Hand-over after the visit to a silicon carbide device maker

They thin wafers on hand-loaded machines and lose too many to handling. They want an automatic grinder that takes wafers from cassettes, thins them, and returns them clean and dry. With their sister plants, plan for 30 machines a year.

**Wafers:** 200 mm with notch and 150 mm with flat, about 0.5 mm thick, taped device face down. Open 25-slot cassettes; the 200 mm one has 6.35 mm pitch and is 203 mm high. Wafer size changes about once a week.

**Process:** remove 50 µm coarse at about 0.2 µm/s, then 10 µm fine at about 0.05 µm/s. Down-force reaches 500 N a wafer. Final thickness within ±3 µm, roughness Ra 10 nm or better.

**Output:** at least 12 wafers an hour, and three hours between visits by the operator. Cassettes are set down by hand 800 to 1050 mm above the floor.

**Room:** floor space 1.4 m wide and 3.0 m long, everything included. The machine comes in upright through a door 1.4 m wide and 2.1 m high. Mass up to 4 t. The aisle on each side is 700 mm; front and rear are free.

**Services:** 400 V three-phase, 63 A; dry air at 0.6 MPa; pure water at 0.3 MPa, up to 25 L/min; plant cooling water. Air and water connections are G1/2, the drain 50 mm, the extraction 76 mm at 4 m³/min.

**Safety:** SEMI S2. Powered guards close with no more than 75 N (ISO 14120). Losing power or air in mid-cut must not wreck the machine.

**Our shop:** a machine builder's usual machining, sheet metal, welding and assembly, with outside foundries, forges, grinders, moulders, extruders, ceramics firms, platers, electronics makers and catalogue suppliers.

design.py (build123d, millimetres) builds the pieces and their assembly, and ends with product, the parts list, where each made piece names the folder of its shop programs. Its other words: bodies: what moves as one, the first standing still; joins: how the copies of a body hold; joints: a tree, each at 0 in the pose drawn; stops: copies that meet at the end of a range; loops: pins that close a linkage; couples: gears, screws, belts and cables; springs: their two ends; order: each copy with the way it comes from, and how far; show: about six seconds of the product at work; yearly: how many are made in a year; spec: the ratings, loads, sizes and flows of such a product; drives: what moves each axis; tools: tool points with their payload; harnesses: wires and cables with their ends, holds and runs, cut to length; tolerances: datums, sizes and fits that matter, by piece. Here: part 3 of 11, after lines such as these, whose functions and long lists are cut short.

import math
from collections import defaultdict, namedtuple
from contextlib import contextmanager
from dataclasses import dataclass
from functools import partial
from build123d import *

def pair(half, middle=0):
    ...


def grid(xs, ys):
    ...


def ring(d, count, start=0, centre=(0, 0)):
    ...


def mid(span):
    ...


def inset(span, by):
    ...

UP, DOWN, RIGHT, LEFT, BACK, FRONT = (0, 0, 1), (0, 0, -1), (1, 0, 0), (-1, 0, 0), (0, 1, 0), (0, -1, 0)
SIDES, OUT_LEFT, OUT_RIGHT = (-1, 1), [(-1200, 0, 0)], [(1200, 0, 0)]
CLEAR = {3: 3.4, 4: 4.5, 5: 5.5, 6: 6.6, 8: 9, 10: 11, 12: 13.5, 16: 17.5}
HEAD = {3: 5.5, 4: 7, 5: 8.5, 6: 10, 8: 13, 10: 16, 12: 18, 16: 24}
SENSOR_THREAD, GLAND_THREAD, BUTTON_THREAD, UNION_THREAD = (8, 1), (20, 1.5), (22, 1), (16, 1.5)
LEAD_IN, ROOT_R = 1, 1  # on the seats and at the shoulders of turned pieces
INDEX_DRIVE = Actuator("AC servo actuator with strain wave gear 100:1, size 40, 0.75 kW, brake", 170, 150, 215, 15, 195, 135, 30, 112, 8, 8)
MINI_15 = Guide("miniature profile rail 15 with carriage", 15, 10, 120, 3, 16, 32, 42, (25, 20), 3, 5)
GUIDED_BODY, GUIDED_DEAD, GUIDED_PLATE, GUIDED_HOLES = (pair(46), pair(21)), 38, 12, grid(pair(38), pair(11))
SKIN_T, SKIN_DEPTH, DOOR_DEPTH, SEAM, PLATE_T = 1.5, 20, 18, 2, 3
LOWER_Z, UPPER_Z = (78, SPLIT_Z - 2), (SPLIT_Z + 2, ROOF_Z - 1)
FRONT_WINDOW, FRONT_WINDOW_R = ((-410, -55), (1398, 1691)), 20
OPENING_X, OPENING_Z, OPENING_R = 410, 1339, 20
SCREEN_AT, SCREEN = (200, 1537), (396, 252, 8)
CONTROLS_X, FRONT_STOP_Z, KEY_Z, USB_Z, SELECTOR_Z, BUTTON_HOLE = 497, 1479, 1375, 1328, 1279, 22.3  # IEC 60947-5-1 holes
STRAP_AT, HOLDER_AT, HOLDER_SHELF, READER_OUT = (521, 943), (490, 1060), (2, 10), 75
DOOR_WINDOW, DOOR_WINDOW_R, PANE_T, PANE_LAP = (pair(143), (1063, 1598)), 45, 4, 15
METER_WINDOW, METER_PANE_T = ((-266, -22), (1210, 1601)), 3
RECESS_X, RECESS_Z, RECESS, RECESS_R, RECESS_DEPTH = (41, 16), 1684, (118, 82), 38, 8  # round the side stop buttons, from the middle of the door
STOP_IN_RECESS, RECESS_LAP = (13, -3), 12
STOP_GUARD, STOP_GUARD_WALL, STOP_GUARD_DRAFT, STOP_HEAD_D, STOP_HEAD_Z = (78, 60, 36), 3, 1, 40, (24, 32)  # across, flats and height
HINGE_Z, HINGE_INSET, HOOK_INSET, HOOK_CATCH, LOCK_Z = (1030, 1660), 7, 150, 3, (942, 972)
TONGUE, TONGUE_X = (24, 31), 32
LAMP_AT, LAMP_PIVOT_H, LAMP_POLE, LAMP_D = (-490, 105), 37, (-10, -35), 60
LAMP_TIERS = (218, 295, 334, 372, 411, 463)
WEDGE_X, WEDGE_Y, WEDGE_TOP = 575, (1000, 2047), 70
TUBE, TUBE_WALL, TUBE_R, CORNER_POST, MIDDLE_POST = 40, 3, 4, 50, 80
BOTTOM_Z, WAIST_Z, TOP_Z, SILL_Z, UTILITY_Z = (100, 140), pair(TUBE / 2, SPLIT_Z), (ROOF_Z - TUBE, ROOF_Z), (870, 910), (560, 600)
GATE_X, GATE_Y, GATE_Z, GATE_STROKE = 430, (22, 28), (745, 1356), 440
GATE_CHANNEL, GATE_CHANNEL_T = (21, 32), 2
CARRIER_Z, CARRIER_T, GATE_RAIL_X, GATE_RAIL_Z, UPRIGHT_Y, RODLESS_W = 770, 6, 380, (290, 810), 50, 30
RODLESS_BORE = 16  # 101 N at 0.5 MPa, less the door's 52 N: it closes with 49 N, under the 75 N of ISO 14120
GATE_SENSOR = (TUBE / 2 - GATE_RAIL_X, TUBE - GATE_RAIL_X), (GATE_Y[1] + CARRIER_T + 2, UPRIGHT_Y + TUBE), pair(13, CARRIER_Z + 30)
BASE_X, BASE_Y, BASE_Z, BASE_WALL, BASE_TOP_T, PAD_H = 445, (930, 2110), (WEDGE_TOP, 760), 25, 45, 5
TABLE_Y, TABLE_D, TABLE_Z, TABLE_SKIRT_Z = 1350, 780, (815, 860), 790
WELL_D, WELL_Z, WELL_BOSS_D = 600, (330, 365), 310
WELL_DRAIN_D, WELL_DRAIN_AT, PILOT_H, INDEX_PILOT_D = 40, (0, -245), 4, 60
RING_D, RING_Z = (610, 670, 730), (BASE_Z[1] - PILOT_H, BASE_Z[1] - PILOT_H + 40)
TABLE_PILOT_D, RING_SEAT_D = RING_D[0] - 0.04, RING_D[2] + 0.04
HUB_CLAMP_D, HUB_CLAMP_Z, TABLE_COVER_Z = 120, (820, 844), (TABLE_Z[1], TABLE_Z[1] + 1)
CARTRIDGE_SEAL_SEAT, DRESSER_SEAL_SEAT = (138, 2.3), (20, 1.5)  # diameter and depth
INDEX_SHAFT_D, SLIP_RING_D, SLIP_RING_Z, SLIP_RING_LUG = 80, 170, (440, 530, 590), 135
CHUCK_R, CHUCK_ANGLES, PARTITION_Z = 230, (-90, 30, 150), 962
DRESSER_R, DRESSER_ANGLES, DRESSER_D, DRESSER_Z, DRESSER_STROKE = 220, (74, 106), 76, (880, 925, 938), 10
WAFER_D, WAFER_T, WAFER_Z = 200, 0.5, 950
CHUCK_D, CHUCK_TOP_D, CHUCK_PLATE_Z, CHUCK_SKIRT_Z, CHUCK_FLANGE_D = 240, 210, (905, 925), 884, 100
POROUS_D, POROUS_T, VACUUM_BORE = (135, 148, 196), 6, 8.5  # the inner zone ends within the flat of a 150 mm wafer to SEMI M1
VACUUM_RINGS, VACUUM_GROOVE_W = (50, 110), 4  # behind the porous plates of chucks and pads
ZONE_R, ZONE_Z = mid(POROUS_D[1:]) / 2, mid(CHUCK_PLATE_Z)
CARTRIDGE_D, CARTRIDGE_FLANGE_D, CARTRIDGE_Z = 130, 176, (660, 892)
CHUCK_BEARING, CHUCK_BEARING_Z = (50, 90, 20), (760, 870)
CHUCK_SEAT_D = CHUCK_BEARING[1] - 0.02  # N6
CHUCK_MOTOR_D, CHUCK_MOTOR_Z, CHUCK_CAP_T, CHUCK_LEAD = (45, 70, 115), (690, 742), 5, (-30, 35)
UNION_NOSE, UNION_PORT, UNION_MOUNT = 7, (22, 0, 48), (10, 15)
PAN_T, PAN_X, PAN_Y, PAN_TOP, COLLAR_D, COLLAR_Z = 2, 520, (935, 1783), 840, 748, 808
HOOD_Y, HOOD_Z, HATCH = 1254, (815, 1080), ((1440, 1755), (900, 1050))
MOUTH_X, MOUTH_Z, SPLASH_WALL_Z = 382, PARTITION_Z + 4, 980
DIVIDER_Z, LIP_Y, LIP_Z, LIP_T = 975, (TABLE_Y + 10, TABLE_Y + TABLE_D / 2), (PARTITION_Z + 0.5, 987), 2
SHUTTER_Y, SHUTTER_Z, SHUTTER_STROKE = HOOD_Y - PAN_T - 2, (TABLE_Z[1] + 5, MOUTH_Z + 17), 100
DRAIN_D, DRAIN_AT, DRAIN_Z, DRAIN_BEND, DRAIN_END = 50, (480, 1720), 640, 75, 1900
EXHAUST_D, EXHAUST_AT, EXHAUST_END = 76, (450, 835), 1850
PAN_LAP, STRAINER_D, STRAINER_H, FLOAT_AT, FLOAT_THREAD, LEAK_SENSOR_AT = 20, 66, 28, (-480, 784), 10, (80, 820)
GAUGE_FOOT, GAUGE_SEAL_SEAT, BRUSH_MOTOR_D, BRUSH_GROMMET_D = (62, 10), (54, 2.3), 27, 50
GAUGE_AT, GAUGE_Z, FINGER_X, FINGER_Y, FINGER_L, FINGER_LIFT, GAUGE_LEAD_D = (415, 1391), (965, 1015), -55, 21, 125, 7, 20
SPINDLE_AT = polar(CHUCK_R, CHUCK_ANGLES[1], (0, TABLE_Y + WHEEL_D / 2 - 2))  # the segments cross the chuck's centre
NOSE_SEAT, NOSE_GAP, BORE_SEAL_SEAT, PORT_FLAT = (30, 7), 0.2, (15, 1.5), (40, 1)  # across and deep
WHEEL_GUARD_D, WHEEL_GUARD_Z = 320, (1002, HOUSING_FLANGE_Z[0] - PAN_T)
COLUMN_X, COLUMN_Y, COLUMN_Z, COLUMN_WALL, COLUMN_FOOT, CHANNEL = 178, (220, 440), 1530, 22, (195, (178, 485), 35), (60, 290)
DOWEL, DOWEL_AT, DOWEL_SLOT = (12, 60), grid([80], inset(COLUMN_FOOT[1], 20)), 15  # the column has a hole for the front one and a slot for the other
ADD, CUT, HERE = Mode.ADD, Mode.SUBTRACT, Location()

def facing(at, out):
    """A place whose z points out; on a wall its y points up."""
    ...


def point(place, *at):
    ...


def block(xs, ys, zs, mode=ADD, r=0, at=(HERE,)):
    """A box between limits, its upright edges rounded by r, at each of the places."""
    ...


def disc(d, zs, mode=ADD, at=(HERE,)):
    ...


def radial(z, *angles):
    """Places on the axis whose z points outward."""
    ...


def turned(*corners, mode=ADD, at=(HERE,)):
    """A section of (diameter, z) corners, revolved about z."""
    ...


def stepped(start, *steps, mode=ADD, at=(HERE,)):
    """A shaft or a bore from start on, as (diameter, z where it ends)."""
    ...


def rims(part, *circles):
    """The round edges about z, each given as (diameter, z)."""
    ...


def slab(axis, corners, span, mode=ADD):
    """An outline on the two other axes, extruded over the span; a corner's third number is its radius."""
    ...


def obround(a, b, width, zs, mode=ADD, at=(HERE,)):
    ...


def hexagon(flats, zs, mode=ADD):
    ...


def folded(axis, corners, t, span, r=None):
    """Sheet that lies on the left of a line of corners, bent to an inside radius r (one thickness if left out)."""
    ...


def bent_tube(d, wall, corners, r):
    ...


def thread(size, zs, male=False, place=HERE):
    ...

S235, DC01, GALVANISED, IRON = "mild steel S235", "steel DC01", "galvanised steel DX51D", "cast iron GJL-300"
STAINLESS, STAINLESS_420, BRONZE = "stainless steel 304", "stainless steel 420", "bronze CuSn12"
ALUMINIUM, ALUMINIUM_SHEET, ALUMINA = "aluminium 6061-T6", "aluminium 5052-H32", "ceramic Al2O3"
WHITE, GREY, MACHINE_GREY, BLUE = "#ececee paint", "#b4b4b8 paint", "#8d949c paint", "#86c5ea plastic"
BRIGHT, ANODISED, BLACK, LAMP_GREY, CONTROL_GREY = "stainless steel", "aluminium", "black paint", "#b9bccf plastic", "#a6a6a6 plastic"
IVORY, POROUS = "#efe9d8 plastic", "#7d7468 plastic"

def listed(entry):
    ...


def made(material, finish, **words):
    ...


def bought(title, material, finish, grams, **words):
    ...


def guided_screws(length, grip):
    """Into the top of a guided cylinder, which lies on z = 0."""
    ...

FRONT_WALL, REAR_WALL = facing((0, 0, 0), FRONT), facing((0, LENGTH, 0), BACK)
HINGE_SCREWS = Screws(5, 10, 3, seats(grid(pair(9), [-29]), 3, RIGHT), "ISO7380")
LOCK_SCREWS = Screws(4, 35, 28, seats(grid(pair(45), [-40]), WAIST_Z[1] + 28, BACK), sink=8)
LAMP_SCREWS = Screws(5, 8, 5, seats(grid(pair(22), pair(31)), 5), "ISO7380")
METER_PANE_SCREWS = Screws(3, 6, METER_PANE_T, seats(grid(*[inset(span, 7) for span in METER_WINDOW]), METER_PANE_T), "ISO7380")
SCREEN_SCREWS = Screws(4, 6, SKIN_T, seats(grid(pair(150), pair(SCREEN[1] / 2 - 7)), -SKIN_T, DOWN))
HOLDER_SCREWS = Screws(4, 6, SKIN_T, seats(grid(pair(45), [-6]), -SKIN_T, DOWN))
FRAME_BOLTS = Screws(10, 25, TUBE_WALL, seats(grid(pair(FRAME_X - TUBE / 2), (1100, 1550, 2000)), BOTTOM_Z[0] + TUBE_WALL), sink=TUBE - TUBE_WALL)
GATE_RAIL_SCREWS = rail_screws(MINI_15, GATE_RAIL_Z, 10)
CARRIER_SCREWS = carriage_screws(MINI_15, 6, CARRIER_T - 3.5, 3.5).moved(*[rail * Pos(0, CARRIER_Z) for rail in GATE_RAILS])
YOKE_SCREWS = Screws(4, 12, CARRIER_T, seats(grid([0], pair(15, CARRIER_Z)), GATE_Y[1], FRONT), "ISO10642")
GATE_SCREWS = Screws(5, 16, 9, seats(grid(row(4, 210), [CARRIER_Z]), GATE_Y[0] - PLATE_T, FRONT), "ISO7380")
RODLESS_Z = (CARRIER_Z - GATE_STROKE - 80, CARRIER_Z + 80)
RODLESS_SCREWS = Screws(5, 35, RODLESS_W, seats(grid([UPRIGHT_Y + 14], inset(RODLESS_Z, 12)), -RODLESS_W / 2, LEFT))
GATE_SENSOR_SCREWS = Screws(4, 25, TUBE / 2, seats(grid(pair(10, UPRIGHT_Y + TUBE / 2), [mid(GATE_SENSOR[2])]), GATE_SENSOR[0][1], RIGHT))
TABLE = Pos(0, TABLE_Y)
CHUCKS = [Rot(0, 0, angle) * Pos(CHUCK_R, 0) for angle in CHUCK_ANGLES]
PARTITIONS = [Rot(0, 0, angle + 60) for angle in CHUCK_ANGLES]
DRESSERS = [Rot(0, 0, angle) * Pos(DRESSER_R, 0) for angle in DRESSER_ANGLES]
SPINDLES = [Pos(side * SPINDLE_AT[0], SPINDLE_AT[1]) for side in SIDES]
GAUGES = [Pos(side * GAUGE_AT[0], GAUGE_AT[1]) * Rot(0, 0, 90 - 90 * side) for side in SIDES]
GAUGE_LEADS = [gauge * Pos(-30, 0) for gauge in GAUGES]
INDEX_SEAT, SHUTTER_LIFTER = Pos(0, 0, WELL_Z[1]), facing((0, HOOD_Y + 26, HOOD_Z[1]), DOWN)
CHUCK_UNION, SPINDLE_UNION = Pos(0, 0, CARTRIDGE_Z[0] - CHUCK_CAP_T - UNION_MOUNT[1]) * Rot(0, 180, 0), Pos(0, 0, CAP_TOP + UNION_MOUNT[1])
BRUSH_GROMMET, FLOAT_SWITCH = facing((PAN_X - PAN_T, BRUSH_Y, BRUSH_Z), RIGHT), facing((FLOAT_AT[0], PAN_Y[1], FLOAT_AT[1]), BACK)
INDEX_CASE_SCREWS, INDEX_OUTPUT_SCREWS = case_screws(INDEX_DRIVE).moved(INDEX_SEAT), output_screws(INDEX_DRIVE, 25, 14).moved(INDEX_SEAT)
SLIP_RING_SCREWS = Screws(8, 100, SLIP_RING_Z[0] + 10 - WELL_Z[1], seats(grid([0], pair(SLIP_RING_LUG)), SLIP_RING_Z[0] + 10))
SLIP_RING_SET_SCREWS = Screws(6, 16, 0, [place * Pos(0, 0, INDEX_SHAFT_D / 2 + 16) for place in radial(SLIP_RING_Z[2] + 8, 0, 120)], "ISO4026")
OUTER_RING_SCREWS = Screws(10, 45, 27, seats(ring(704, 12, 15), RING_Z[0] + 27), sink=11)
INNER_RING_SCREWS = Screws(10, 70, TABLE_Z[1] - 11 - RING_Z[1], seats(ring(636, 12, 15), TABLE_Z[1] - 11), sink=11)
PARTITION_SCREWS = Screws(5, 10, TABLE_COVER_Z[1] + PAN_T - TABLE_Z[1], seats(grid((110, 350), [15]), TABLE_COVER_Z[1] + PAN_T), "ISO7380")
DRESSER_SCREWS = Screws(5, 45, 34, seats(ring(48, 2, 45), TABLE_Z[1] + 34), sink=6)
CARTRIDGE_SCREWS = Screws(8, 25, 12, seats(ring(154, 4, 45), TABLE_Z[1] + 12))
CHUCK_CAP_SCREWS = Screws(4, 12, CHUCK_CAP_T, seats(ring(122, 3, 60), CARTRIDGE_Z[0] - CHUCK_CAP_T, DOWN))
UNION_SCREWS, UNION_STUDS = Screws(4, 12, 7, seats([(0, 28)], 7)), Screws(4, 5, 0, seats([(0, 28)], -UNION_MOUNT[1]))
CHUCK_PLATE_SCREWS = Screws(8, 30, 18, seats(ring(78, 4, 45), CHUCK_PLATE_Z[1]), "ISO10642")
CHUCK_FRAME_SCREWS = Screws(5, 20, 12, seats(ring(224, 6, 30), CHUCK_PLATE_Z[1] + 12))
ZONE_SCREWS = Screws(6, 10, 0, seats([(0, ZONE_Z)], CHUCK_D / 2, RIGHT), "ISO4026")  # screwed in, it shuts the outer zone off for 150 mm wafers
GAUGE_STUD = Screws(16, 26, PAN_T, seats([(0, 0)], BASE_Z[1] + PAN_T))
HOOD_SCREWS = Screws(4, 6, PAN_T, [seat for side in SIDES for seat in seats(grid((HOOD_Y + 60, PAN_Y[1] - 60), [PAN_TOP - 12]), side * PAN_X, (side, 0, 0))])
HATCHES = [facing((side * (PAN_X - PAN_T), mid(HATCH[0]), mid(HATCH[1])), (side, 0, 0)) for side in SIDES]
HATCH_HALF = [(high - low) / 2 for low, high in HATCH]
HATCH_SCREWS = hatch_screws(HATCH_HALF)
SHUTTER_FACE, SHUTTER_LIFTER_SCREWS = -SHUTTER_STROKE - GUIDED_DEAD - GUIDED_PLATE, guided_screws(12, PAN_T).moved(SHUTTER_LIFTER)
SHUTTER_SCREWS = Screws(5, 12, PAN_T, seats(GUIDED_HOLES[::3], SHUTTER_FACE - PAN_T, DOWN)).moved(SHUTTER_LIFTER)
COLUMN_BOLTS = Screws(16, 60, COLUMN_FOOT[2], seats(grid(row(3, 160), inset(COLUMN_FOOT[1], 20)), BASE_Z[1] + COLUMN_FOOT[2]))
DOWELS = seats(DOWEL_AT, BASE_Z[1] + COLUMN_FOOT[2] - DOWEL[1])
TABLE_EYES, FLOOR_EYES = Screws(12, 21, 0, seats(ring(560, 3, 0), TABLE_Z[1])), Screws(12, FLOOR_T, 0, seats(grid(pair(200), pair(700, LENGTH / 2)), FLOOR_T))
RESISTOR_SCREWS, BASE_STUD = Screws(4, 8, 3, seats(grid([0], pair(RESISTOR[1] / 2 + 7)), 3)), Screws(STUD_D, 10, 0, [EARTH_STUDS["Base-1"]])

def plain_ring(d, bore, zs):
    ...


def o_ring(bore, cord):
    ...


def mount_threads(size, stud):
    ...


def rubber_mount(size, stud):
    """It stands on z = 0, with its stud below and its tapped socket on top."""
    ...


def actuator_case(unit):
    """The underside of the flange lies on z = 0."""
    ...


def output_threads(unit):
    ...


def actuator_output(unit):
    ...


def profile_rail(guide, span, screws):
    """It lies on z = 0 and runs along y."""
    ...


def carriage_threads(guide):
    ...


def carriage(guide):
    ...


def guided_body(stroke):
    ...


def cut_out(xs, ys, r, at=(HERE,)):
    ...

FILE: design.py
@made(S235, WHITE)
def make_lock_strike():
    """The lock's bolt drops through the eye in its tongue."""
    (low, top), (width, reach) = LOCK_Z, TONGUE
    with BuildPart() as strike:
        folded("X", [(top, -SKIN_T), (low, -SKIN_T), (low, -reach)], PLATE_T, pair(width / 2))
        disc(9, (0, PLATE_T), CUT, [facing((0, low, 10 - reach), BACK)])
    return strike.part


@bought("tongue guard lock for double doors, locked by spring, released by solenoid, with safety contacts, 24 V 6 W, 1000 N", "steel and PBT", "#c0281e plastic", 520)
def make_guard_lock():
    with BuildPart() as lock:
        block(pair(60), (WAIST_Z[1], LOCK_Z[1]), (-SKIN_DEPTH - TUBE, -SKIN_T - PLATE_T))
        cut_out(pair(10), UPPER_Z, 0)  # for the doors' flanges
        block(pair(TONGUE[0] / 2 + 3), (LOCK_Z[0] - 2, LOCK_Z[0] + 7), (-TONGUE[1] - 2, 0), CUT, at=grid(pair(TONGUE_X + SEAM / 2), [0]))
        LOCK_SCREWS.clear()
    return lock.part


HINGE = "concealed cabinet hinge 90 degrees, weld-on leaf"


@bought(HINGE, S235, "steel", 60)
def make_hinge_arm():
    face = SKIN_T - HINGE_INSET  # the open door's flange lies against it
    with BuildPart() as arm:
        slab("Y", [(0, face), (15, face), (15, -15), (0, -15), (0, -19), (19, -19, 4), (19, 0, 4), (0, 0)], pair(8))
        block((0, HINGE_SCREWS.grip), pair(16), (-37, -15))
        disc(8, pair(8), at=[Rot(90, 0, 0)])
        disc(4.1, pair(8), CUT, [Rot(90, 0, 0)])
        HINGE_SCREWS.clear()
    return arm.part


@bought(HINGE, S235, "steel", 15)
def make_hinge_leaf():
    with BuildPart() as leaf:
        stepped(-18, (8, -8.05), (4, 8.05), (8, 18), at=[Rot(90, 0, 0)])
        block((-1, 12), pair(4.5), (1, HINGE_INSET - SKIN_T), at=grid([0], pair(13.5)))
    return leaf.part


def taped_pane(window, r):
    with BuildPart() as pane:
        block(*[inset(span, -PANE_LAP) for span in window], (-SKIN_T - PANE_T, -SKIN_T), r=r + PANE_LAP)
    return pane.part

@made("PC", BLUE)
def make_front_pane():
    return taped_pane(FRONT_WINDOW, FRONT_WINDOW_R)


@made("PC", BLUE)
def make_door_pane():
    return taped_pane(DOOR_WINDOW, DOOR_WINDOW_R)


@made("PC", BLUE)
def make_meter_pane():
    with BuildPart() as pane:
        block(*METER_WINDOW, (0, METER_PANE_T), r=2)
        METER_PANE_SCREWS.clear()
    return pane.part


@made("PC", BLUE)
def make_cassette_door():
    with BuildPart() as door:
        block(pair(GATE_X), GATE_Z, (-GATE_Y[1], -GATE_Y[0]), r=8, at=[FRONT_WALL])
        GATE_SCREWS.clear()
    return door.part


def gate_channel(span):
    """Welded behind the front cover, round the opening; the door's edge runs in it and can't be pushed in."""
    width, depth = GATE_CHANNEL
    with BuildPart() as part:
        folded("Y", [(0, -depth), (width, -depth), (width, -SKIN_T), (0, -SKIN_T)], GATE_CHANNEL_T, span)
    return part.part


@made(DC01, WHITE)
def make_door_channel():
    return gate_channel(pair((OPENING_Z + GATE_CHANNEL_T - UPPER_Z[0]) / 2))


@made(DC01, WHITE)
def make_door_head():
    return gate_channel(pair(OPENING_X + GATE_CHANNEL_T + GATE_CHANNEL[0]))


@made(STAINLESS, BRIGHT)
def make_door_clamp_strip():
    with BuildPart() as strip:
        block(pair(GATE_RAIL_X - 40), pair(15, CARRIER_Z), (-GATE_Y[0], PLATE_T - GATE_Y[0]), r=4, at=[FRONT_WALL])
        GATE_SCREWS.clear()
    return strip.part


@made(ALUMINIUM, ANODISED)
def make_door_carrier():
    with BuildPart() as carrier:
        block(pair(GATE_RAIL_X + 25), pair(25, CARRIER_Z), (-GATE_Y[1] - CARRIER_T, -GATE_Y[1]), r=5, at=[FRONT_WALL])
        CARRIER_SCREWS.clear()
        YOKE_SCREWS.clear()
        GATE_SCREWS.tap()
    return carrier.part


@bought(MINI_15.title, "steel", "steel", 520)
def make_door_rail():
    return profile_rail(MINI_15, GATE_RAIL_Z, GATE_RAIL_SCREWS)


@bought(MINI_15.title, "steel", "steel", 60, threads=carriage_threads(MINI_15))
def make_door_carriage():
    return carriage(MINI_15)


RODLESS = "rodless air cylinder 16 x 440 with end lock, throttles and reed switches"


@bought(RODLESS, "aluminium", ANODISED, 900)
def make_door_cylinder():
    with BuildPart() as barrel:
        block(pair(RODLESS_W / 2), (UPRIGHT_Y - 12, UPRIGHT_Y + 28), RODLESS_Z)
        block(pair(RODLESS_W / 2), (UPRIGHT_Y - 12, UPRIGHT_Y - 2), inset(RODLESS_Z, 30), CUT)
        block(pair(3.05), (UPRIGHT_Y - 2, UPRIGHT_Y + 13), inset(RODLESS_Z, 30), CUT)
        disc(RODLESS_BORE, inset(RODLESS_Z, 30), CUT, [(0, UPRIGHT_Y + 13)])
        RODLESS_SCREWS.clear()
    return barrel.part


@bought(RODLESS, "aluminium", ANODISED, 250, threads=YOKE_SCREWS.threads())
def make_door_piston():
    zs = pair(50, CARRIER_Z)
    with BuildPart() as piston:
        block(pair(RODLESS_W / 2), (GATE_Y[1] + CARRIER_T, UPRIGHT_Y - 2.5), zs)
        block(pair(3), (UPRIGHT_Y - 2.5, UPRIGHT_Y + 13), zs)
        disc(RODLESS_BORE - 0.1, zs, at=[(0, UPRIGHT_Y + 13)])
        YOKE_SCREWS.tap()
    return piston.part


@bought("fail-safe inductive door interlock, two channels, PL e, 24 V", "PBT", "#e3c928 plastic", 70)
def make_door_interlock():
    """It sees the carrier only over the last 8 mm, when the door already laps the opening."""
    with BuildPart() as sensor:
        block(*GATE_SENSOR, r=2)
        GATE_SENSOR_SCREWS.clear()
    return sensor.part


# ---- Controls and lamp tower ----
TOUCH_PANEL = "touch panel PC 15.6 inch, 24 V 30 W"


@bought(TOUCH_PANEL, "aluminium", "black plastic", 3200, threads=SCREEN_SCREWS.threads())
def make_touch_panel():
    w, h, t = SCREEN
    with BuildPart() as panel:
        block(pair(w / 2), pair(h / 2), (0, t), r=4)
        block(pair(w / 2 - 15), pair(h / 2 - 15), (-50, 0), r=3)
        block(pair(w / 2 - 2.5), pair(h / 2 - 2.5), (t - 1, t), CUT, 2)  # the seam between rim and front
        block(pair(w / 2 - 3.5), pair(h / 2 - 3.5), (t - 1, t), r=1)
        block(pair(w / 2 - 25.5), pair(h / 2 - 29.5), (t - 1, t), CUT)
        SCREEN_SCREWS.tap()
    return panel.part


@bought(TOUCH_PANEL, "glass", "#d2d2d2 plastic", 160)
def make_touch_glass():
    w, h, t = SCREEN
    with BuildPart() as glass:
        block(pair(w / 2 - 27), pair(h / 2 - 31), (t - 1, t))
    return glass.part


BARREL = [thread(BUTTON_THREAD, (0, -14), male=True)]


def control_barrel(d, height):
    """Contact block, threaded neck and collar of a 22 mm control."""
    stepped(-38, (19, -14), (BUTTON_THREAD[0], 0), (d, height))


@bought("ring nut M22 x 1", "PA6", "black plastic", 3, threads=[thread(BUTTON_THREAD, (0, -6))])
def make_ring_nut():
    return plain_ring(29, BUTTON_THREAD[0], (-6, 0))


@bought("emergency stop button 22 mm, head 40, 2 NC, 24 V", "PA6", "#d4102a plastic", 60, threads=BARREL)
def make_stop_button():
    with BuildPart() as button:
        control_barrel(29, STOP_HEAD_Z[0])
        disc(STOP_HEAD_D, STOP_HEAD_Z)
        chamfer(rims(button, (STOP_HEAD_D, STOP_HEAD_Z[0])), 4)
        fillet(button.edges().group_by(Axis.Z)[-1], 2)
    return button.part


@bought("guard ring for a 22 mm stop button, SEMI S2", "PA6", "#cfc755 plastic", 45)
def make_stop_guard():
    """A drafted cup with two flats, which are lower than its round sides."""
    d, flats, height = STOP_GUARD
    with BuildPart() as guard:
        for wall_t, floor, mode in ((0, 0, ADD), (STOP_GUARD_WALL, 2, CUT)):
            outlines = []
            for z, less in ((floor, wall_t), (height, wall_t + STOP_GUARD_DRAFT)):
                with BuildSketch(Plane.XY.offset(z), mode=Mode.PRIVATE) as outline:
                    Circle(d / 2 - less)
                    Rectangle(2 * d, flats - 2 * less, mode=Mode.INTERSECT)
                    fillet(outline.vertices().filter_by(lambda v: abs(v.Y) > 1), 8 - less)
                outlines.append(outline.sketch)
            loft(outlines, ruled=True, mode=mode)
        slab("Y", [(-20, height), (-15, height - 5, 3), (15, height - 5, 3), (20, height)], pair(flats), CUT)
        disc(BUTTON_HOLE, (0, 2), CUT)
    return guard.part


@made(DC01, "#8a8a8a paint")
def make_stop_bracket():
    """Hangs from the top rail and is the floor of the recess behind the door's hole."""
    (across, high), top, back = [size / 2 + RECESS_LAP for size in RECESS], TOP_Z[0] + 25 - RECESS_Z, -RECESS_DEPTH - SKIN_T
    with BuildPart() as bracket:
        folded("X", [(-high, back), (high, back), (high, -SKIN_DEPTH), (top, -SKIN_DEPTH)], SKIN_T, pair(across))
        disc(BUTTON_HOLE, (-SKIN_DEPTH, 0), CUT, [STOP_IN_RECESS])
    return bracket.part


@bought("key switch 22 mm, 24 V", "zinc", CONTROL_GREY, 70, threads=BARREL)
def make_key_switch():
    with BuildPart() as switch:
        control_barrel(30, 6)
        disc(22, (6, 12))
        slab("X", [(-6, 12), (6, 12), (11, 32, 5), (-11, 32, 5)], pair(1.2))
    return switch.part


@bought("USB panel socket 22 mm", "PA6", "black plastic", 20, threads=BARREL)
def make_usb_socket():
    with BuildPart() as socket:
        control_barrel(26, 2)
        block(pair(6.25), pair(2.6), (-7, 2), CUT)  # USB type A
    return socket.part


@bought("selector switch 22 mm, spring return, 2 NO, 24 V", "PA6", CONTROL_GREY, 45, threads=BARREL)
def make_selector_switch():
    with BuildPart() as switch:
        control_barrel(38, 8)
        disc(28, (8, 16))
        block(pair(14), pair(4), (16, 28), r=2)
    return switch.part


@bought("wrist strap earth socket 4 mm, M8", "brass", "chrome", 12, threads=[thread(8, (0, -14), male=True)])
def make_strap_socket():
    with BuildPart() as socket:
        stepped(-14, (8, 0), (19, 3), (12, 9))
        disc(4, (-8, 9), CUT)
    return socket.part


@listed({"bought": "ISO4032 M8"})
def make_socket_nut():
    with BuildPart() as nut:
        hexagon(13, (0, 6.8))
        disc(8, (0, 6.8), CUT)
    return nut.part


@made(ALUMINIUM, "#b0b0b0 paint")
def make_reader_holder():
    with BuildPart() as holder:
        slab("Y", [(-62, 0), (62, 0), (62, 130, 45), (-62, 130, 45)], HOLDER_SHELF)
        block(pair(62), (-16, HOLDER_SHELF[0]), (0, 12))
        disc(32, (0, 12), CUT, [facing((0, 0, READER_OUT), BACK)])
        HOLDER_SCREWS.tap()
    return holder.part


@bought("cordless barcode reader", "ABS", "#969696 plastic", 210)
def make_barcode_reader():
    with BuildPart() as reader:
        slab("Z", [(-32, -28, 12), (32, -28, 12), (26, 68, 8), (-26, 68, 8)], (0, 52))
        slab("X", [(18, 0), (70, 0), (70, 22), (18, 18)], pair(35), CUT)
        fillet(reader.edges().group_by(Axis.Z)[-1], 5)
        disc(30, (-82, 0))
    return reader.part


TOWER = "lamp tower 60 mm, red, yellow, green and buzzer, 24 V 5 W, on a folding foot with friction hinge"
LAMP_PIVOT = facing((0, 0, LAMP_PIVOT_H), RIGHT)


@bought(TOWER, "zinc", "#9d9fae paint", 260)
def make_lamp_foot():
    with BuildPart() as foot:
        block(pair(30), pair(38), (0, LAMP_SCREWS.grip), r=6)
        stepped(-19, (18, -16.05), (12, 0), at=[LAMP_PIVOT])
        turned((0, 0), (59, 0), (59, 7), (54, 12), (40, 15), (0, 15), at=[LAMP_PIVOT])
        slab("X", [(-16, 5), (16, 5), (6, LAMP_PIVOT_H + 22, 5), (-6, LAMP_PIVOT_H + 22, 5)], (6, 21))
        slab("X", [(-10, LAMP_PIVOT_H + 27), (10, LAMP_PIVOT_H + 27), (6, LAMP_PIVOT_H + 34, 1), (-6, LAMP_PIVOT_H + 34, 1)], (0, 9))  # the hinge's lug
        LAMP_SCREWS.clear()
    return foot.part


@bought(TOWER, "aluminium", LAMP_GREY, 330)
def make_lamp_pole():
    with BuildPart() as pole:
        stepped(LAMP_PIVOT_H - 17, (26, LAMP_PIVOT_H + 34), (20, LAMP_TIERS[0]), (LAMP_D, LAMP_TIERS[1]), at=[LAMP_POLE])
        fillet(pole.edges().sort_by(Axis.Z)[0], 11)
        disc(62, (-20, 0), at=[LAMP_PIVOT])
        stepped(-24, (19, -16), (12.1, 0), (72, 6), mode=CUT, at=[LAMP_PIVOT])
    return pole.part


def lamp_tier(k):
    with BuildPart() as tier:
        disc(LAMP_D, LAMP_TIERS[k:k + 2], at=[LAMP_POLE])
    return tier.part


@bought(TOWER, "PC", "#a5e05a plastic", 45)
def make_green_lamp():
    return lamp_tier(1)


@bought(TOWER, "PC", "#e3e05c plastic", 45)
def make_yellow_lamp():
    return lamp_tier(2)


@bought(TOWER, "PC", "#e25050 plastic", 45)
def make_red_lamp():
    return lamp_tier(3)


@bought(TOWER, "ABS", LAMP_GREY, 60)
def make_lamp_cap():
    return lamp_tier(4)


# ---- Base and index table ----
def base_casting(stock=0):
    (low, top), xs, under_top = BASE_Z, pair(BASE_X), BASE_Z[1] - BASE_TOP_T
    block(xs, BASE_Y, (low - stock, top + stock), r=20)
    block(pair(WEDGE_X), BASE_Y, (low - stock, BOTTOM_Z[0] - PAD_H), r=20)
    block(pair(17), inset(BASE_Y, 20), (low, BOTTOM_Z[0] + stock), r=8, at=grid(pair(WEDGE_X - 17), [0]))  # pads for the frame
    block(inset(xs, BASE_WALL), inset(BASE_Y, BASE_WALL), (low - stock, under_top), CUT, 20)
    block(inset(xs, 5), pair(10), (low + 20, under_top), at=grid([0], (*pair(190, TABLE_Y), SPINDLE_AT[1] + COLUMN_Y[0] + 10)))  # ribs
    block(pair(10), (TABLE_Y + 190, BASE_Y[1]), (low + 20, under_top))
    disc(WELL_D + 2 * BASE_WALL, (WELL_Z[0], under_top), at=[TABLE])
    disc(WELL_D, (WELL_Z[1] - PAD_H, top + stock), CUT, [TABLE])
    disc(WELL_BOSS_D, (WELL_Z[0], WELL_Z[1] + stock), at=[TABLE])
    disc(WELL_DRAIN_D, WELL_Z, CUT, [TABLE * Pos(*WELL_DRAIN_AT)])
    disc(INDEX_DRIVE.body - 2 * stock, (WELL_Z[0], WELL_Z[1] + stock), CUT, [TABLE])
    side, end = [facing((0, 0, 0), RIGHT)], [facing((0, 0, 0), FRONT)]
    for ys, zs in ((pair(130, TABLE_Y), (390, 630)), (pair(130, TABLE_Y), (160, 310)), ((1890, 2040), (250, 630))):  # core holes, and the cables' ways
        block(ys, zs, xs, CUT, 40, side)
    for x in pair(225):
        block(pair(125, x), (150, 300), (-BASE_Y[1], -BASE_Y[0]), CUT, 40, end)
    disc(70, xs, CUT, [side[0] * Pos(y, 640) for y in (1030, 1760)])  # for lifting bars


@made(IRON, MACHINE_GREY, threads=GAUGE_STUD.moved(*GAUGES).threads())
def make_base():
    with BuildPart() as base:
        base_casting()
        disc(RING_SEAT_D, (RING_Z[0], BASE_Z[1]), CUT, [TABLE])  # bored in line with the actuator's seat
        for screws in (INDEX_CASE_SCREWS.moved(TABLE), SLIP_RING_SCREWS.moved(TABLE), OUTER_RING_SCREWS.moved(TABLE),
                       COLUMN_BOLTS.moved(*SPINDLES), GAUGE_STUD.moved(*GAUGES), BASE_STUD):
            screws.tap()
        FRAME_BOLTS.tap(depth=BOTTOM_Z[0] - BASE_Z[0])
        disc(DOWEL[0], (-3, DOWEL[1]), CUT, [spindle * dowel for spindle in SPINDLES for dowel in DOWELS])
    return base.part


@bought(INDEX_DRIVE.title, "aluminium and steel", BLACK, 8200)
def make_index_actuator():
    return actuator_case(INDEX_DRIVE)


@bought(INDEX_DRIVE.title, "steel", "steel", 3400, threads=output_threads(INDEX_DRIVE))
def make_index_output():
    with BuildPart() as output:
        add(actuator_output(INDEX_DRIVE))
        disc(INDEX_PILOT_D, (INDEX_DRIVE.height - PILOT_H - 1, INDEX_DRIVE.height), CUT)
    return output.part


@made("steel C45", "blackened steel")
def make_index_shaft():
    foot, top = WELL_Z[1] + INDEX_DRIVE.height, HUB_CLAMP_Z[1] + 4
    with BuildPart() as shaft:
        stepped(foot - PILOT_H, (INDEX_PILOT_D - 0.03, foot), (INDEX_DRIVE.output, foot + INDEX_OUTPUT_SCREWS.grip), (INDEX_SHAFT_D, top))
        chamfer(rims(shaft, (INDEX_PILOT_D, foot - PILOT_H), (INDEX_SHAFT_D, top)), LEAD_IN)
        INDEX_OUTPUT_SCREWS.clear()
    return shaft.part


@bought("keyless clamping set 80 x 120 x 24 with its screws, 5000 N m", "steel", "steel", 1100)
def make_hub_clamp():
    """Tightened last, it grips the shaft at whatever height the bearing holds the table."""
    top = HUB_CLAMP_Z[1]
    with BuildPart() as clamp:
        add(plain_ring(HUB_CLAMP_D, INDEX_SHAFT_D, HUB_CLAMP_Z))
        disc(HEAD[10], (top, top + 10), at=ring(mid((INDEX_SHAFT_D, HUB_CLAMP_D)), 12, 15))
        block((0, HUB_CLAMP_D), pair(1), HUB_CLAMP_Z, CUT)
    return clamp.part


SLIP_RING = "through-bore slip ring 80 with 4-way rotary union, for 3 servo motors, each with a screened data channel"


@bought(SLIP_RING, "aluminium", "#3a62a8 paint", 3600)
def make_slip_ring_stator():
    low, top, _ = SLIP_RING_Z
    with BuildPart() as stator:
        disc(SLIP_RING_D, (low, top))
        obround((0, -SLIP_RING_LUG), (0, SLIP_RING_LUG), 30, (low, low + 10))
        stepped(low, (110.1, low + 9.95), (130.1, top - 9.95), (110.1, top), mode=CUT)
        SLIP_RING_SCREWS.clear()
    return stator.part


@bought(SLIP_RING, "aluminium", ANODISED, 3800, threads=SLIP_RING_SET_SCREWS.threads(depth=16))
def make_slip_ring_rotor():
    low, neck, top = SLIP_RING_Z
    with BuildPart() as rotor:
        stepped(low, (110, low + 10), (130, neck - 10), (110, neck + 1), (SLIP_RING_D, top), (110, top + 16))
        disc(INDEX_SHAFT_D + 0.06, (low, top + 16), CUT)
        SLIP_RING_SET_SCREWS.tap()
    return rotor.part


@made(ALUMINIUM, ANODISED)
def make_drive_spacer():
    return plain_ring(20, CLEAR[SLIP_RING_SCREWS.d], (WELL_Z[1], SLIP_RING_Z[0]))


def race(ds, zs, outer, ridge):
    play, z = 0.06 * outer, mid(zs)
    track = [(ds[1] + play, zs[0]), (ds[1] + play, z - ridge), (ds[1] + 2 * ridge + play, z), (ds[1] + play, z + ridge), (ds[1] + play, zs[1])]
    turned(*track, (ds[2 * outer], zs[1]), (ds[2 * outer], zs[0]))


TABLE_BEARING = "crossed roller bearing 610 x 730 x 40, bolted, preloaded"


@bought(TABLE_BEARING, "bearing steel 100Cr6", "steel", 17500)
def make_table_outer_ring():
    with BuildPart() as part:
        race(RING_D, RING_Z, True, 6)
        disc(RING_D[2], (RING_Z[1] - 2, RING_Z[1]), CUT)
        OUTER_RING_SCREWS.clear()
    return part.part


@bought(TABLE_BEARING, "bearing steel 100Cr6", "steel", 17500, threads=INNER_RING_SCREWS.threads())
def make_table_inner_ring():
    with BuildPart() as part:
        race(RING_D, RING_Z, False, 6)
        disc(RING_D[2], (RING_Z[0], RING_Z[0] + 2), CUT)
        INNER_RING_SCREWS.tap()
    return part.part


def table_casting(stock=0):
    (low, top), foot, rim = TABLE_Z, RING_Z[1] - stock, TABLE_D + 2 * stock
    pilot = TABLE_PILOT_D + 2 * stock
    turned((0, low), (WELL_D, low), (WELL_D, foot - PILOT_H), (pilot, foot - PILOT_H), (pilot, foot), (RING_D[1] - 4, foot), (RING_D[1] - 4, low),
           (TABLE_D - 18, low), (TABLE_D - 18, TABLE_SKIRT_Z), (rim, TABLE_SKIRT_Z), (rim, top + stock), (0, top + stock))
    disc(HUB_CLAMP_D - 2 * stock, (low, top + stock), CUT)
    disc(CARTRIDGE_D - 2 * stock, (low, top + stock), CUT, CHUCKS)


@made(IRON, "nickel")
def make_index_table():
    with BuildPart() as table:
        table_casting()
        for (d, depth), places in ((CARTRIDGE_SEAL_SEAT, CHUCKS), (DRESSER_SEAL_SEAT, DRESSERS)):
            disc(d, (TABLE_Z[1] - depth, TABLE_Z[1]), CUT, places)
        INNER_RING_SCREWS.clear()
        for screws in (CARTRIDGE_SCREWS.moved(*CHUCKS), PARTITION_SCREWS.moved(*PARTITIONS), DRESSER_SCREWS.moved(*DRESSERS), TABLE_EYES):
            screws.tap()
        disc(14, TABLE_Z, CUT, DRESSERS)
    return table.part


@made(STAINLESS, BRIGHT)
def make_table_cover():
    """Bedded in sealant, it keeps the water off the hub and the bearing's screws."""
    with BuildPart() as cover:
        disc(TABLE_D - 4, TABLE_COVER_Z)
        disc(CARTRIDGE_FLANGE_D + 2, TABLE_COVER_Z, CUT, CHUCKS)
        block(pair(24), pair(24), TABLE_COVER_Z, CUT, 4, DRESSERS)
        PARTITION_SCREWS.moved(*PARTITIONS).clear()
    return cover.part


@listed({"bought": "ORING 130x3"})
def make_cartridge_seal():
    return o_ring(CARTRIDGE_D, 3)


@listed({"bought": "ORING 16x2"})
def make_dresser_seal():
    return o_ring(16, 2)


@made(STAINLESS, BRIGHT)
def make_partition():
    with BuildPart() as partition:
        folded("X", [(-PAN_T / 2, PARTITION_Z), (-PAN_T / 2, TABLE_COVER_Z[1]), (24, TABLE_COVER_Z[1])], PAN_T, (PAN_T, TABLE_D / 2 - 5))
        PARTITION_SCREWS.clear()
    return partition.part


DRESSER_CYLINDER = "compact air cylinder 32 x 10, spring return, non-rotating rod"


@bought(DRESSER_CYLINDER, "aluminium", ANODISED, 130)
def make_dresser_cylinder():
    low = TABLE_Z[1]
    with BuildPart() as cylinder:
        block(pair(23), pair(23), (low, low + 40), r=4)
        stepped(low + 8, (32, low + 20 + DRESSER_STROKE), (16.1, low + 40), mode=CUT)
        DRESSER_SCREWS.clear()
    return cylinder.part


@bought(DRESSER_CYLINDER, "stainless steel", BRIGHT, 90, threads=[thread(8, (DRESSER_Z[1], DRESSER_Z[1] + 10), male=True)])
def make_dresser_rod():
    with BuildPart() as rod:
        stepped(TABLE_Z[1] + 8, (31.9, TABLE_Z[1] + 20), (16, DRESSER_Z[1]), (8, DRESSER_Z[1] + 10))
    return rod.part


@made(STAINLESS, BRIGHT)
def make_dresser_cap():
    with BuildPart() as cap:
        disc(DRESSER_D, DRESSER_Z[::2])
        stepped(DRESSER_Z[0], (DRESSER_D - 8, DRESSER_Z[1]), (8, DRESSER_Z[2]), mode=CUT)
    return cap.part


@bought("dressing stone 60 x 8, white alumina", "ceramic", "#d9a9a0 plastic", 50)
def make_dressing_stone():
    with BuildPart() as stone:
        disc(60, (DRESSER_Z[2], DRESSER_Z[2] + 8))
    return stone.part


# ---- Chucks ----
@made(STAINLESS, BRIGHT)
def make_chuck_housing():
    (low, top), seat, width, (lower, upper) = CARTRIDGE_Z, CHUCK_SEAT_D, CHUCK_BEARING[2], CHUCK_BEARING_Z
    with BuildPart() as housing:
        stepped(low, (CARTRIDGE_D - 0.04, TABLE_Z[1]), (CARTRIDGE_FLANGE_D, TABLE_Z[1] + CARTRIDGE_SCREWS.grip), (112, top))
        stepped(low, (CHUCK_MOTOR_D[2], CHUCK_MOTOR_Z[1]), (100, lower), (seat, lower + width), (seat - 8, upper), (seat, top), mode=CUT)
        chamfer(rims(housing, (CARTRIDGE_D, low), (seat, lower), (seat, top)), LEAD_IN)
        CARTRIDGE_SCREWS.clear()
        CHUCK_CAP_SCREWS.tap()
    return housing.part


CHUCK_BEARINGS = "angular contact ball bearing 7210, 50 x 90 x 20, P4, sealed"
CHUCK_RACES = CHUCK_BEARING[0], mid(CHUCK_BEARING) - 4, CHUCK_BEARING[1]
CHUCK_NUT_THREAD, CHUCK_NUT_Z = (CHUCK_BEARING[0], 1.5), (CHUCK_BEARING_Z[0] - 14, CHUCK_BEARING_Z[0])


@bought(CHUCK_BEARINGS, "bearing steel 100Cr6", "steel", 250)
def make_chuck_outer_ring():
    with BuildPart() as part:
        race(CHUCK_RACES, (0, CHUCK_BEARING[2]), True, 4)
    return part.part


@bought(CHUCK_BEARINGS, "bearing steel 100Cr6", "steel", 220)
def make_chuck_inner_ring():
    with BuildPart() as part:
        race(CHUCK_RACES, (0, CHUCK_BEARING[2]), False, 4)
    return part.part


@bought("precision lock nut M50 x 1.5", "steel", "blackened steel", 200, threads=[thread(CHUCK_NUT_THREAD, CHUCK_NUT_Z)])
def make_chuck_nut():
    with BuildPart() as nut:
        add(plain_ring(65, CHUCK_NUT_THREAD[0], CHUCK_NUT_Z))
        block((30, 35), pair(3), CHUCK_NUT_Z, CUT, at=[Rot(0, 0, 90 * k) for k in range(4)])
    return nut.part


CHUCK_MOTOR = "frameless servo motor 115 x 50 with encoder ring, 0.4 kW, 600 rpm"


@bought(CHUCK_MOTOR, "electrical steel and copper", "copper", 1900)
def make_chuck_stator():
    return plain_ring(CHUCK_MOTOR_D[2] - 0.06, CHUCK_MOTOR_D[1] + 1, CHUCK_MOTOR_Z)


@bought(CHUCK_MOTOR, "steel and magnets", "steel", 800)
def make_chuck_rotor():
    return plain_ring(CHUCK_MOTOR_D[1], CHUCK_MOTOR_D[0], CHUCK_MOTOR_Z)


@made(STAINLESS_420, BRIGHT)
def make_chuck_shaft():
    low, top = point(CHUCK_UNION)[2] + UNION_NOSE, CHUCK_PLATE_Z[0] + 2
    with BuildPart() as shaft:
        stepped(low, (28, CHUCK_MOTOR_Z[0]), (CHUCK_MOTOR_D[0] + 0.04, CHUCK_MOTOR_Z[1]), (CHUCK_BEARING[0], CHUCK_BEARING_Z[1] + CHUCK_BEARING[2]),
                (60, CARTRIDGE_Z[1] + 1), (CHUCK_FLANGE_D - 0.03, top))
        stepped(low, (UNION_THREAD[0], low + 15), (VACUUM_BORE, top - BORE_SEAL_SEAT[1]), (BORE_SEAL_SEAT[0], top), mode=CUT)
        chamfer(rims(shaft, (CHUCK_MOTOR_D[0], CHUCK_MOTOR_Z[0]), (CHUCK_BEARING[0], CHUCK_MOTOR_Z[1])), LEAD_IN)
        CHUCK_PLATE_SCREWS.tap()
    return shaft.part


@listed({"bought": "ORING 11x2"})
def make_chuck_seal():
    return o_ring(11, 2)


@made(STAINLESS, BRIGHT)
def make_chuck_cap():
    zs = CARTRIDGE_Z[0] - CHUCK_CAP_T, CARTRIDGE_Z[0]
    with BuildPart() as cap:
        add(plain_ring(CARTRIDGE_D - 0.5, 32, zs))
        disc(12, zs, CUT, [CHUCK_LEAD])
        CHUCK_CAP_SCREWS.clear()
        UNION_STUDS.moved(CHUCK_UNION).tap()
    return cap.part


UNION = "rotary union M16 x 1.5 for water and vacuum, bore 8, 6000 rpm"


@bought(UNION, "stainless steel", "#3a62a8 paint", 380)
def make_union_housing():
    with BuildPart() as housing:
        stepped(0, (66, UNION_SCREWS.grip), (2 * UNION_PORT[0], 60))
        stepped(0, (24.1, 7.95), (32.1, 34.05), (VACUUM_BORE, 53), mode=CUT)
        disc(6, (0, UNION_PORT[0]), CUT, radial(UNION_PORT[2], 0))
        UNION_SCREWS.clear()
    return housing.part


@bought(UNION, "stainless steel", BRIGHT, 190, threads=[thread(UNION_THREAD, (-UNION_NOSE, -UNION_NOSE - 12), male=True)])
def make_union_rotor():
    with BuildPart() as rotor:
        stepped(-UNION_NOSE - 12, (UNION_THREAD[0], -UNION_NOSE), (24, 8), (32, 34))
        disc(VACUUM_BORE, pair(34), CUT)
        block(pair(12), pair(1), (-UNION_NOSE, 0), CUT, at=grid([0], pair(12)))  # spanner flats
    return rotor.part


@bought("rubber mount 10 x 15, M4 stud and socket", "rubber", "black rubber", 4, threads=mount_threads(UNION_MOUNT, UNION_STUDS))
def make_union_mount():
    """The union rides on its shaft; this only keeps its housing from turning."""
    return rubber_mount(UNION_MOUNT, UNION_STUDS)

@made(STAINLESS, BRIGHT)
def make_chuck_plate():
    low, top = CHUCK_PLATE_Z
    with BuildPart() as plate:
        disc(CHUCK_D, (CHUCK_SKIRT_Z, top))
        stepped(CHUCK_SKIRT_Z, (CHUCK_D - 36, low), (CHUCK_FLANGE_D, low + 2), (VACUUM_BORE, top), mode=CUT)
        disc(5, (0, CHUCK_D / 2), CUT, radial(ZONE_Z, 0))
        ZONE_SCREWS.tap(depth=CHUCK_D / 2 - ZONE_R + 6)
        disc(3, (ZONE_Z, top), CUT, [(ZONE_R, 0)])
        CHUCK_PLATE_SCREWS.clear()
        CHUCK_FRAME_SCREWS.tap()
    return plate.part


def fired_chuck_frame():
    low, floor = CHUCK_PLATE_Z[1], WAFER_Z - POROUS_T
    with BuildPart() as frame:
        stepped(low, (CHUCK_D, low + CHUCK_FRAME_SCREWS.grip), (CHUCK_TOP_D, WAFER_Z))
        stepped(low, (VACUUM_BORE, floor), (POROUS_D[0], WAFER_Z), mode=CUT)
        for ds, zs in ((POROUS_D[1:], (floor, WAFER_Z)), *[(pair(VACUUM_GROOVE_W, d), (floor - 2, floor)) for d in (*VACUUM_RINGS, 2 * ZONE_R)]):
            turned((ds[0], zs[0]), (ds[1], zs[0]), (ds[1], zs[1]), (ds[0], zs[1]), mode=CUT)
        block(pair(VACUUM_RINGS[-1] / 2), pair(VACUUM_GROOVE_W / 2), (floor - 2, floor), CUT)
        disc(3, (low, floor), CUT, [(ZONE_R, 0)])
    return frame.part


@made(ALUMINA, IVORY)
def make_chuck_frame():
    with BuildPart() as frame:
        add(fired_chuck_frame())
        CHUCK_FRAME_SCREWS.clear()  # diamond-drilled after firing
    return frame.part


@made(ALUMINA, POROUS)  # open pores of 10 to 25 um
def make_porous_disc():
    with BuildPart() as part:
        disc(POROUS_D[0] - 0.4, (WAFER_Z - POROUS_T, WAFER_Z))
    return part.part


@made(ALUMINA, POROUS)
def make_porous_ring():
    return plain_ring(POROUS_D[2] - 0.4, POROUS_D[1] + 0.4, (WAFER_Z - POROUS_T, WAFER_Z))


# ---- Wet chamber ----
@made(STAINLESS, BRIGHT)
def make_pan():
    """Beside the wash station its sides are as high as the hood, which they lap."""
    floor, top, edge = (BASE_Z[1], BASE_Z[1] + PAN_T), HOOD_Z[1], HOOD_Y + PAN_LAP
    with BuildPart() as pan:
        folded("Y", [(-PAN_X, top), (-PAN_X, floor[0]), (PAN_X, floor[0]), (PAN_X, top)], PAN_T, PAN_Y)
        slab("X", [(edge, top), (edge, PAN_TOP, 10), (PAN_Y[1], PAN_TOP), (PAN_Y[1], top)], pair(PAN_X), CUT)
        disc(BRUSH_GROMMET_D, (0, PAN_T), CUT, [BRUSH_GROMMET])
        disc(COLLAR_D - 10, floor, CUT, [TABLE])
        disc(DRAIN_D - 2 * PAN_T, floor, CUT, [DRAIN_AT])
        GAUGE_STUD.moved(*GAUGES).clear()
        HOOD_SCREWS.clear()
    return pan.part


def pan_wall(ys, notch=()):
    top = HOOD_Z[1]
    slab("Y", [(-PAN_X, top, 2), (-PAN_X, BASE_Z[1], 2 * PAN_T), (PAN_X, BASE_Z[1], 2 * PAN_T), (PAN_X, top, 2), *notch], ys)


@made(STAINLESS, BRIGHT)
def make_pan_front():
    """It keeps the wash water from the clean bay; arms and wafers pass through its notch, 30 over the chuck, which turns at 100 rpm here."""
    right = [(PAN_X - 50, HOOD_Z[1], 5), (PAN_X - 50, SPLASH_WALL_Z, 5)]
    with BuildPart() as sheet:
        pan_wall((PAN_Y[0] - PAN_T, PAN_Y[0]), right + [(-x, z, r) for x, z, r in right[::-1]])
    return sheet.part


EXHAUST_LINE = facing((EXHAUST_AT[0], 0, EXHAUST_AT[1]), BACK)


@made(STAINLESS, BRIGHT)
def make_pan_back():
    ys = PAN_Y[1], PAN_Y[1] + PAN_T
    with BuildPart() as sheet:
        pan_wall(ys)
        disc(FLOAT_THREAD + 0.3, (0, PAN_T), CUT, [FLOAT_SWITCH])
        disc(EXHAUST_D - 2 * PAN_T, ys, CUT, [EXHAUST_LINE])
    return sheet.part


@made(STAINLESS, BRIGHT)
def make_pan_collar():
    return plain_ring(COLLAR_D, COLLAR_D - 2 * PAN_T, (BASE_Z[1] + PAN_T, COLLAR_Z))


@made(STAINLESS, BRIGHT)
def make_drain_pipe():
    with BuildPart() as pipe:
        bent_tube(DRAIN_D, PAN_T, [(*DRAIN_AT, BASE_Z[1]), (*DRAIN_AT, DRAIN_Z), (DRAIN_AT[0], DRAIN_END, DRAIN_Z)], DRAIN_BEND)
    return pipe.part


@bought("slotted standpipe strainer 66 x 28 for a 46 bore", "stainless steel", BRIGHT, 55)
def make_drain_strainer():
    """It keeps shards out of the drain; when its slots clog, the water runs in over its top, 18 under the collar's edge."""
    spigot = DRAIN_D - 2 * PAN_T - 1
    with BuildPart() as strainer:
        stepped(-12, (spigot, 0), (STRAINER_D, STRAINER_H))
        stepped(-12, (spigot - 2, 1), (STRAINER_D - 2, STRAINER_H), mode=CUT)
        block(pair(STRAINER_D / 2), pair(1.5), (1, STRAINER_H - 4), CUT, at=[Rot(0, 0, angle) for angle in range(0, 180, 9)])
    return strainer.part


@bought("side-mounted float switch M10 with gasket, opens on rising, 24 V", "PP", "white plastic", 15, threads=[thread(FLOAT_THREAD, (0, 16), male=True)])
def make_float_switch():
    with BuildPart() as switch:
        stepped(-60, (16, -22), (8, -4), (20, 0), (FLOAT_THREAD, 16))
    return switch.part


@listed({"bought": f"ISO4032 M{FLOAT_THREAD}"})
def make_float_nut():
    with BuildPart() as nut:
        hexagon(16, (0, 8.4))
        disc(FLOAT_THREAD, (0, 8.4), CUT)
    return nut.part


@bought("optical floor leak sensor in a weighted holder, 24 V", "PP and stainless steel", "black plastic", 120)
def make_leak_sensor():
    with BuildPart() as sensor:
        stepped(0, (45, 8), (28, 16))
    return sensor.part


@made(STAINLESS, BRIGHT)
def make_mist_duct():
    return plain_ring(EXHAUST_D, EXHAUST_D - 2 * PAN_T, (PAN_Y[1] + PAN_T, EXHAUST_END))


@made(STAINLESS, BRIGHT)
def make_hood():
    x, roof = PAN_X - PAN_T, (HOOD_Z[1] - PAN_T, HOOD_Z[1])
    with BuildPart() as hood:
        folded("Y", [(x, HOOD_Z[0]), (x, HOOD_Z[1]), (-x, HOOD_Z[1]), (-x, HOOD_Z[0])], PAN_T, (HOOD_Y, PAN_Y[1]))
        disc(WHEEL_GUARD_D + 6, roof, CUT, SPINDLES)
        disc(GAUGE_LEAD_D, roof, CUT, GAUGE_LEADS)
        block(*map(pair, HATCH_HALF), (-PAN_T, 0), CUT, 10, HATCHES)
        HOOD_SCREWS.tap()
        HATCH_SCREWS.moved(*HATCHES).tap()
        SHUTTER_LIFTER_SCREWS.clear()
    return hood.part


@made(STAINLESS, BRIGHT)
def make_hood_curtain():
    right = [(MOUTH_X, MOUTH_Z, 3), (MOUTH_X, HOOD_Z[0]), (PAN_X - PAN_T - 1, HOOD_Z[0]), (PAN_X - PAN_T - 1, HOOD_Z[1], 2 * PAN_T)]
    with BuildPart() as curtain:
        slab("Y", right + [(-x, *rest) for x, *rest in right[::-1]], (HOOD_Y - PAN_T, HOOD_Y))
    return curtain.part


@made(STAINLESS, BRIGHT)
def make_hood_divider():
    """It keeps the coarse wheel's swarf from the fine one. Air passes under its tail toward the mist duct on the coarse side."""
    roof, tail, back = HOOD_Z[1] - PAN_T, LIP_Y[1] + 3, PAN_Y[1] - 1
    with BuildPart() as divider:
        slab("X", [(HOOD_Y, roof), (HOOD_Y, DIVIDER_Z), (tail, DIVIDER_Z, 2), (tail, HOOD_Z[0], 5), (back, HOOD_Z[0], 5), (back, roof)], pair(PAN_T / 2))
    return divider.part


@bought("clip-on edge trim for 2 mm sheet with a steel spine and a 10 mm sealing lip, 380 long", "rubber EPDM", "black rubber", 45)
def make_divider_lip():
    """It closes the wall down to the partition that stands under the divider, 12 above the wafer."""
    (tip, top), half, back = LIP_Z, PAN_T / 2, DIVIDER_Z - 2
    with BuildPart() as lip:
        block(pair(half + 2), LIP_Y, (back, top))
        block(pair(half), LIP_Y, (DIVIDER_Z, top), CUT)
        block(pair(LIP_T / 2), LIP_Y, (tip, back))
    return lip.part


@made(STAINLESS, BRIGHT)
def make_shutter():
    """It closes the hood's mouth down to the table while the wheels cut, and rises for each index step."""
    (low, top), x, neck = SHUTTER_Z, MOUTH_X + 12, GUIDED_BODY[0][1]
    _, back, head = point(SHUTTER_LIFTER, 0, GUIDED_BODY[1][0], SHUTTER_FACE)
    crossing = round((TABLE_Y - SHUTTER_Y + PAN_T / 2) / math.tan(math.radians(CHUCK_ANGLES[1])))
    with BuildPart() as shutter:
        folded("X", [(SHUTTER_Y, low), (SHUTTER_Y, head), (back, head)], PAN_T, pair(x))
        shoulder = [(neck, head + 10, 0), (neck, head - 30, 10), (150, top, 10), (x + 10, top, 0), (x + 10, head + 10, 0)]
        for side in SIDES:
            slab("Y", [(side * u, z, r) for u, z, r in shoulder], (SHUTTER_Y - PAN_T, back), CUT)
            block(pair(9, side * crossing), (low - 10, PARTITION_Z + 3), (-SHUTTER_Y, PAN_T - SHUTTER_Y), CUT, 3, [FRONT_WALL])  # for a partition
        SHUTTER_SCREWS.clear()
    return shutter.part


SHUTTER_CYLINDER = "guided air cylinder 25 x 100 with end lock and reed switches"


@bought(SHUTTER_CYLINDER, "aluminium", ANODISED, 1130, threads=guided_screws(0, 0).threads(depth=14))
def make_shutter_cylinder():
    return guided_body(SHUTTER_STROKE)
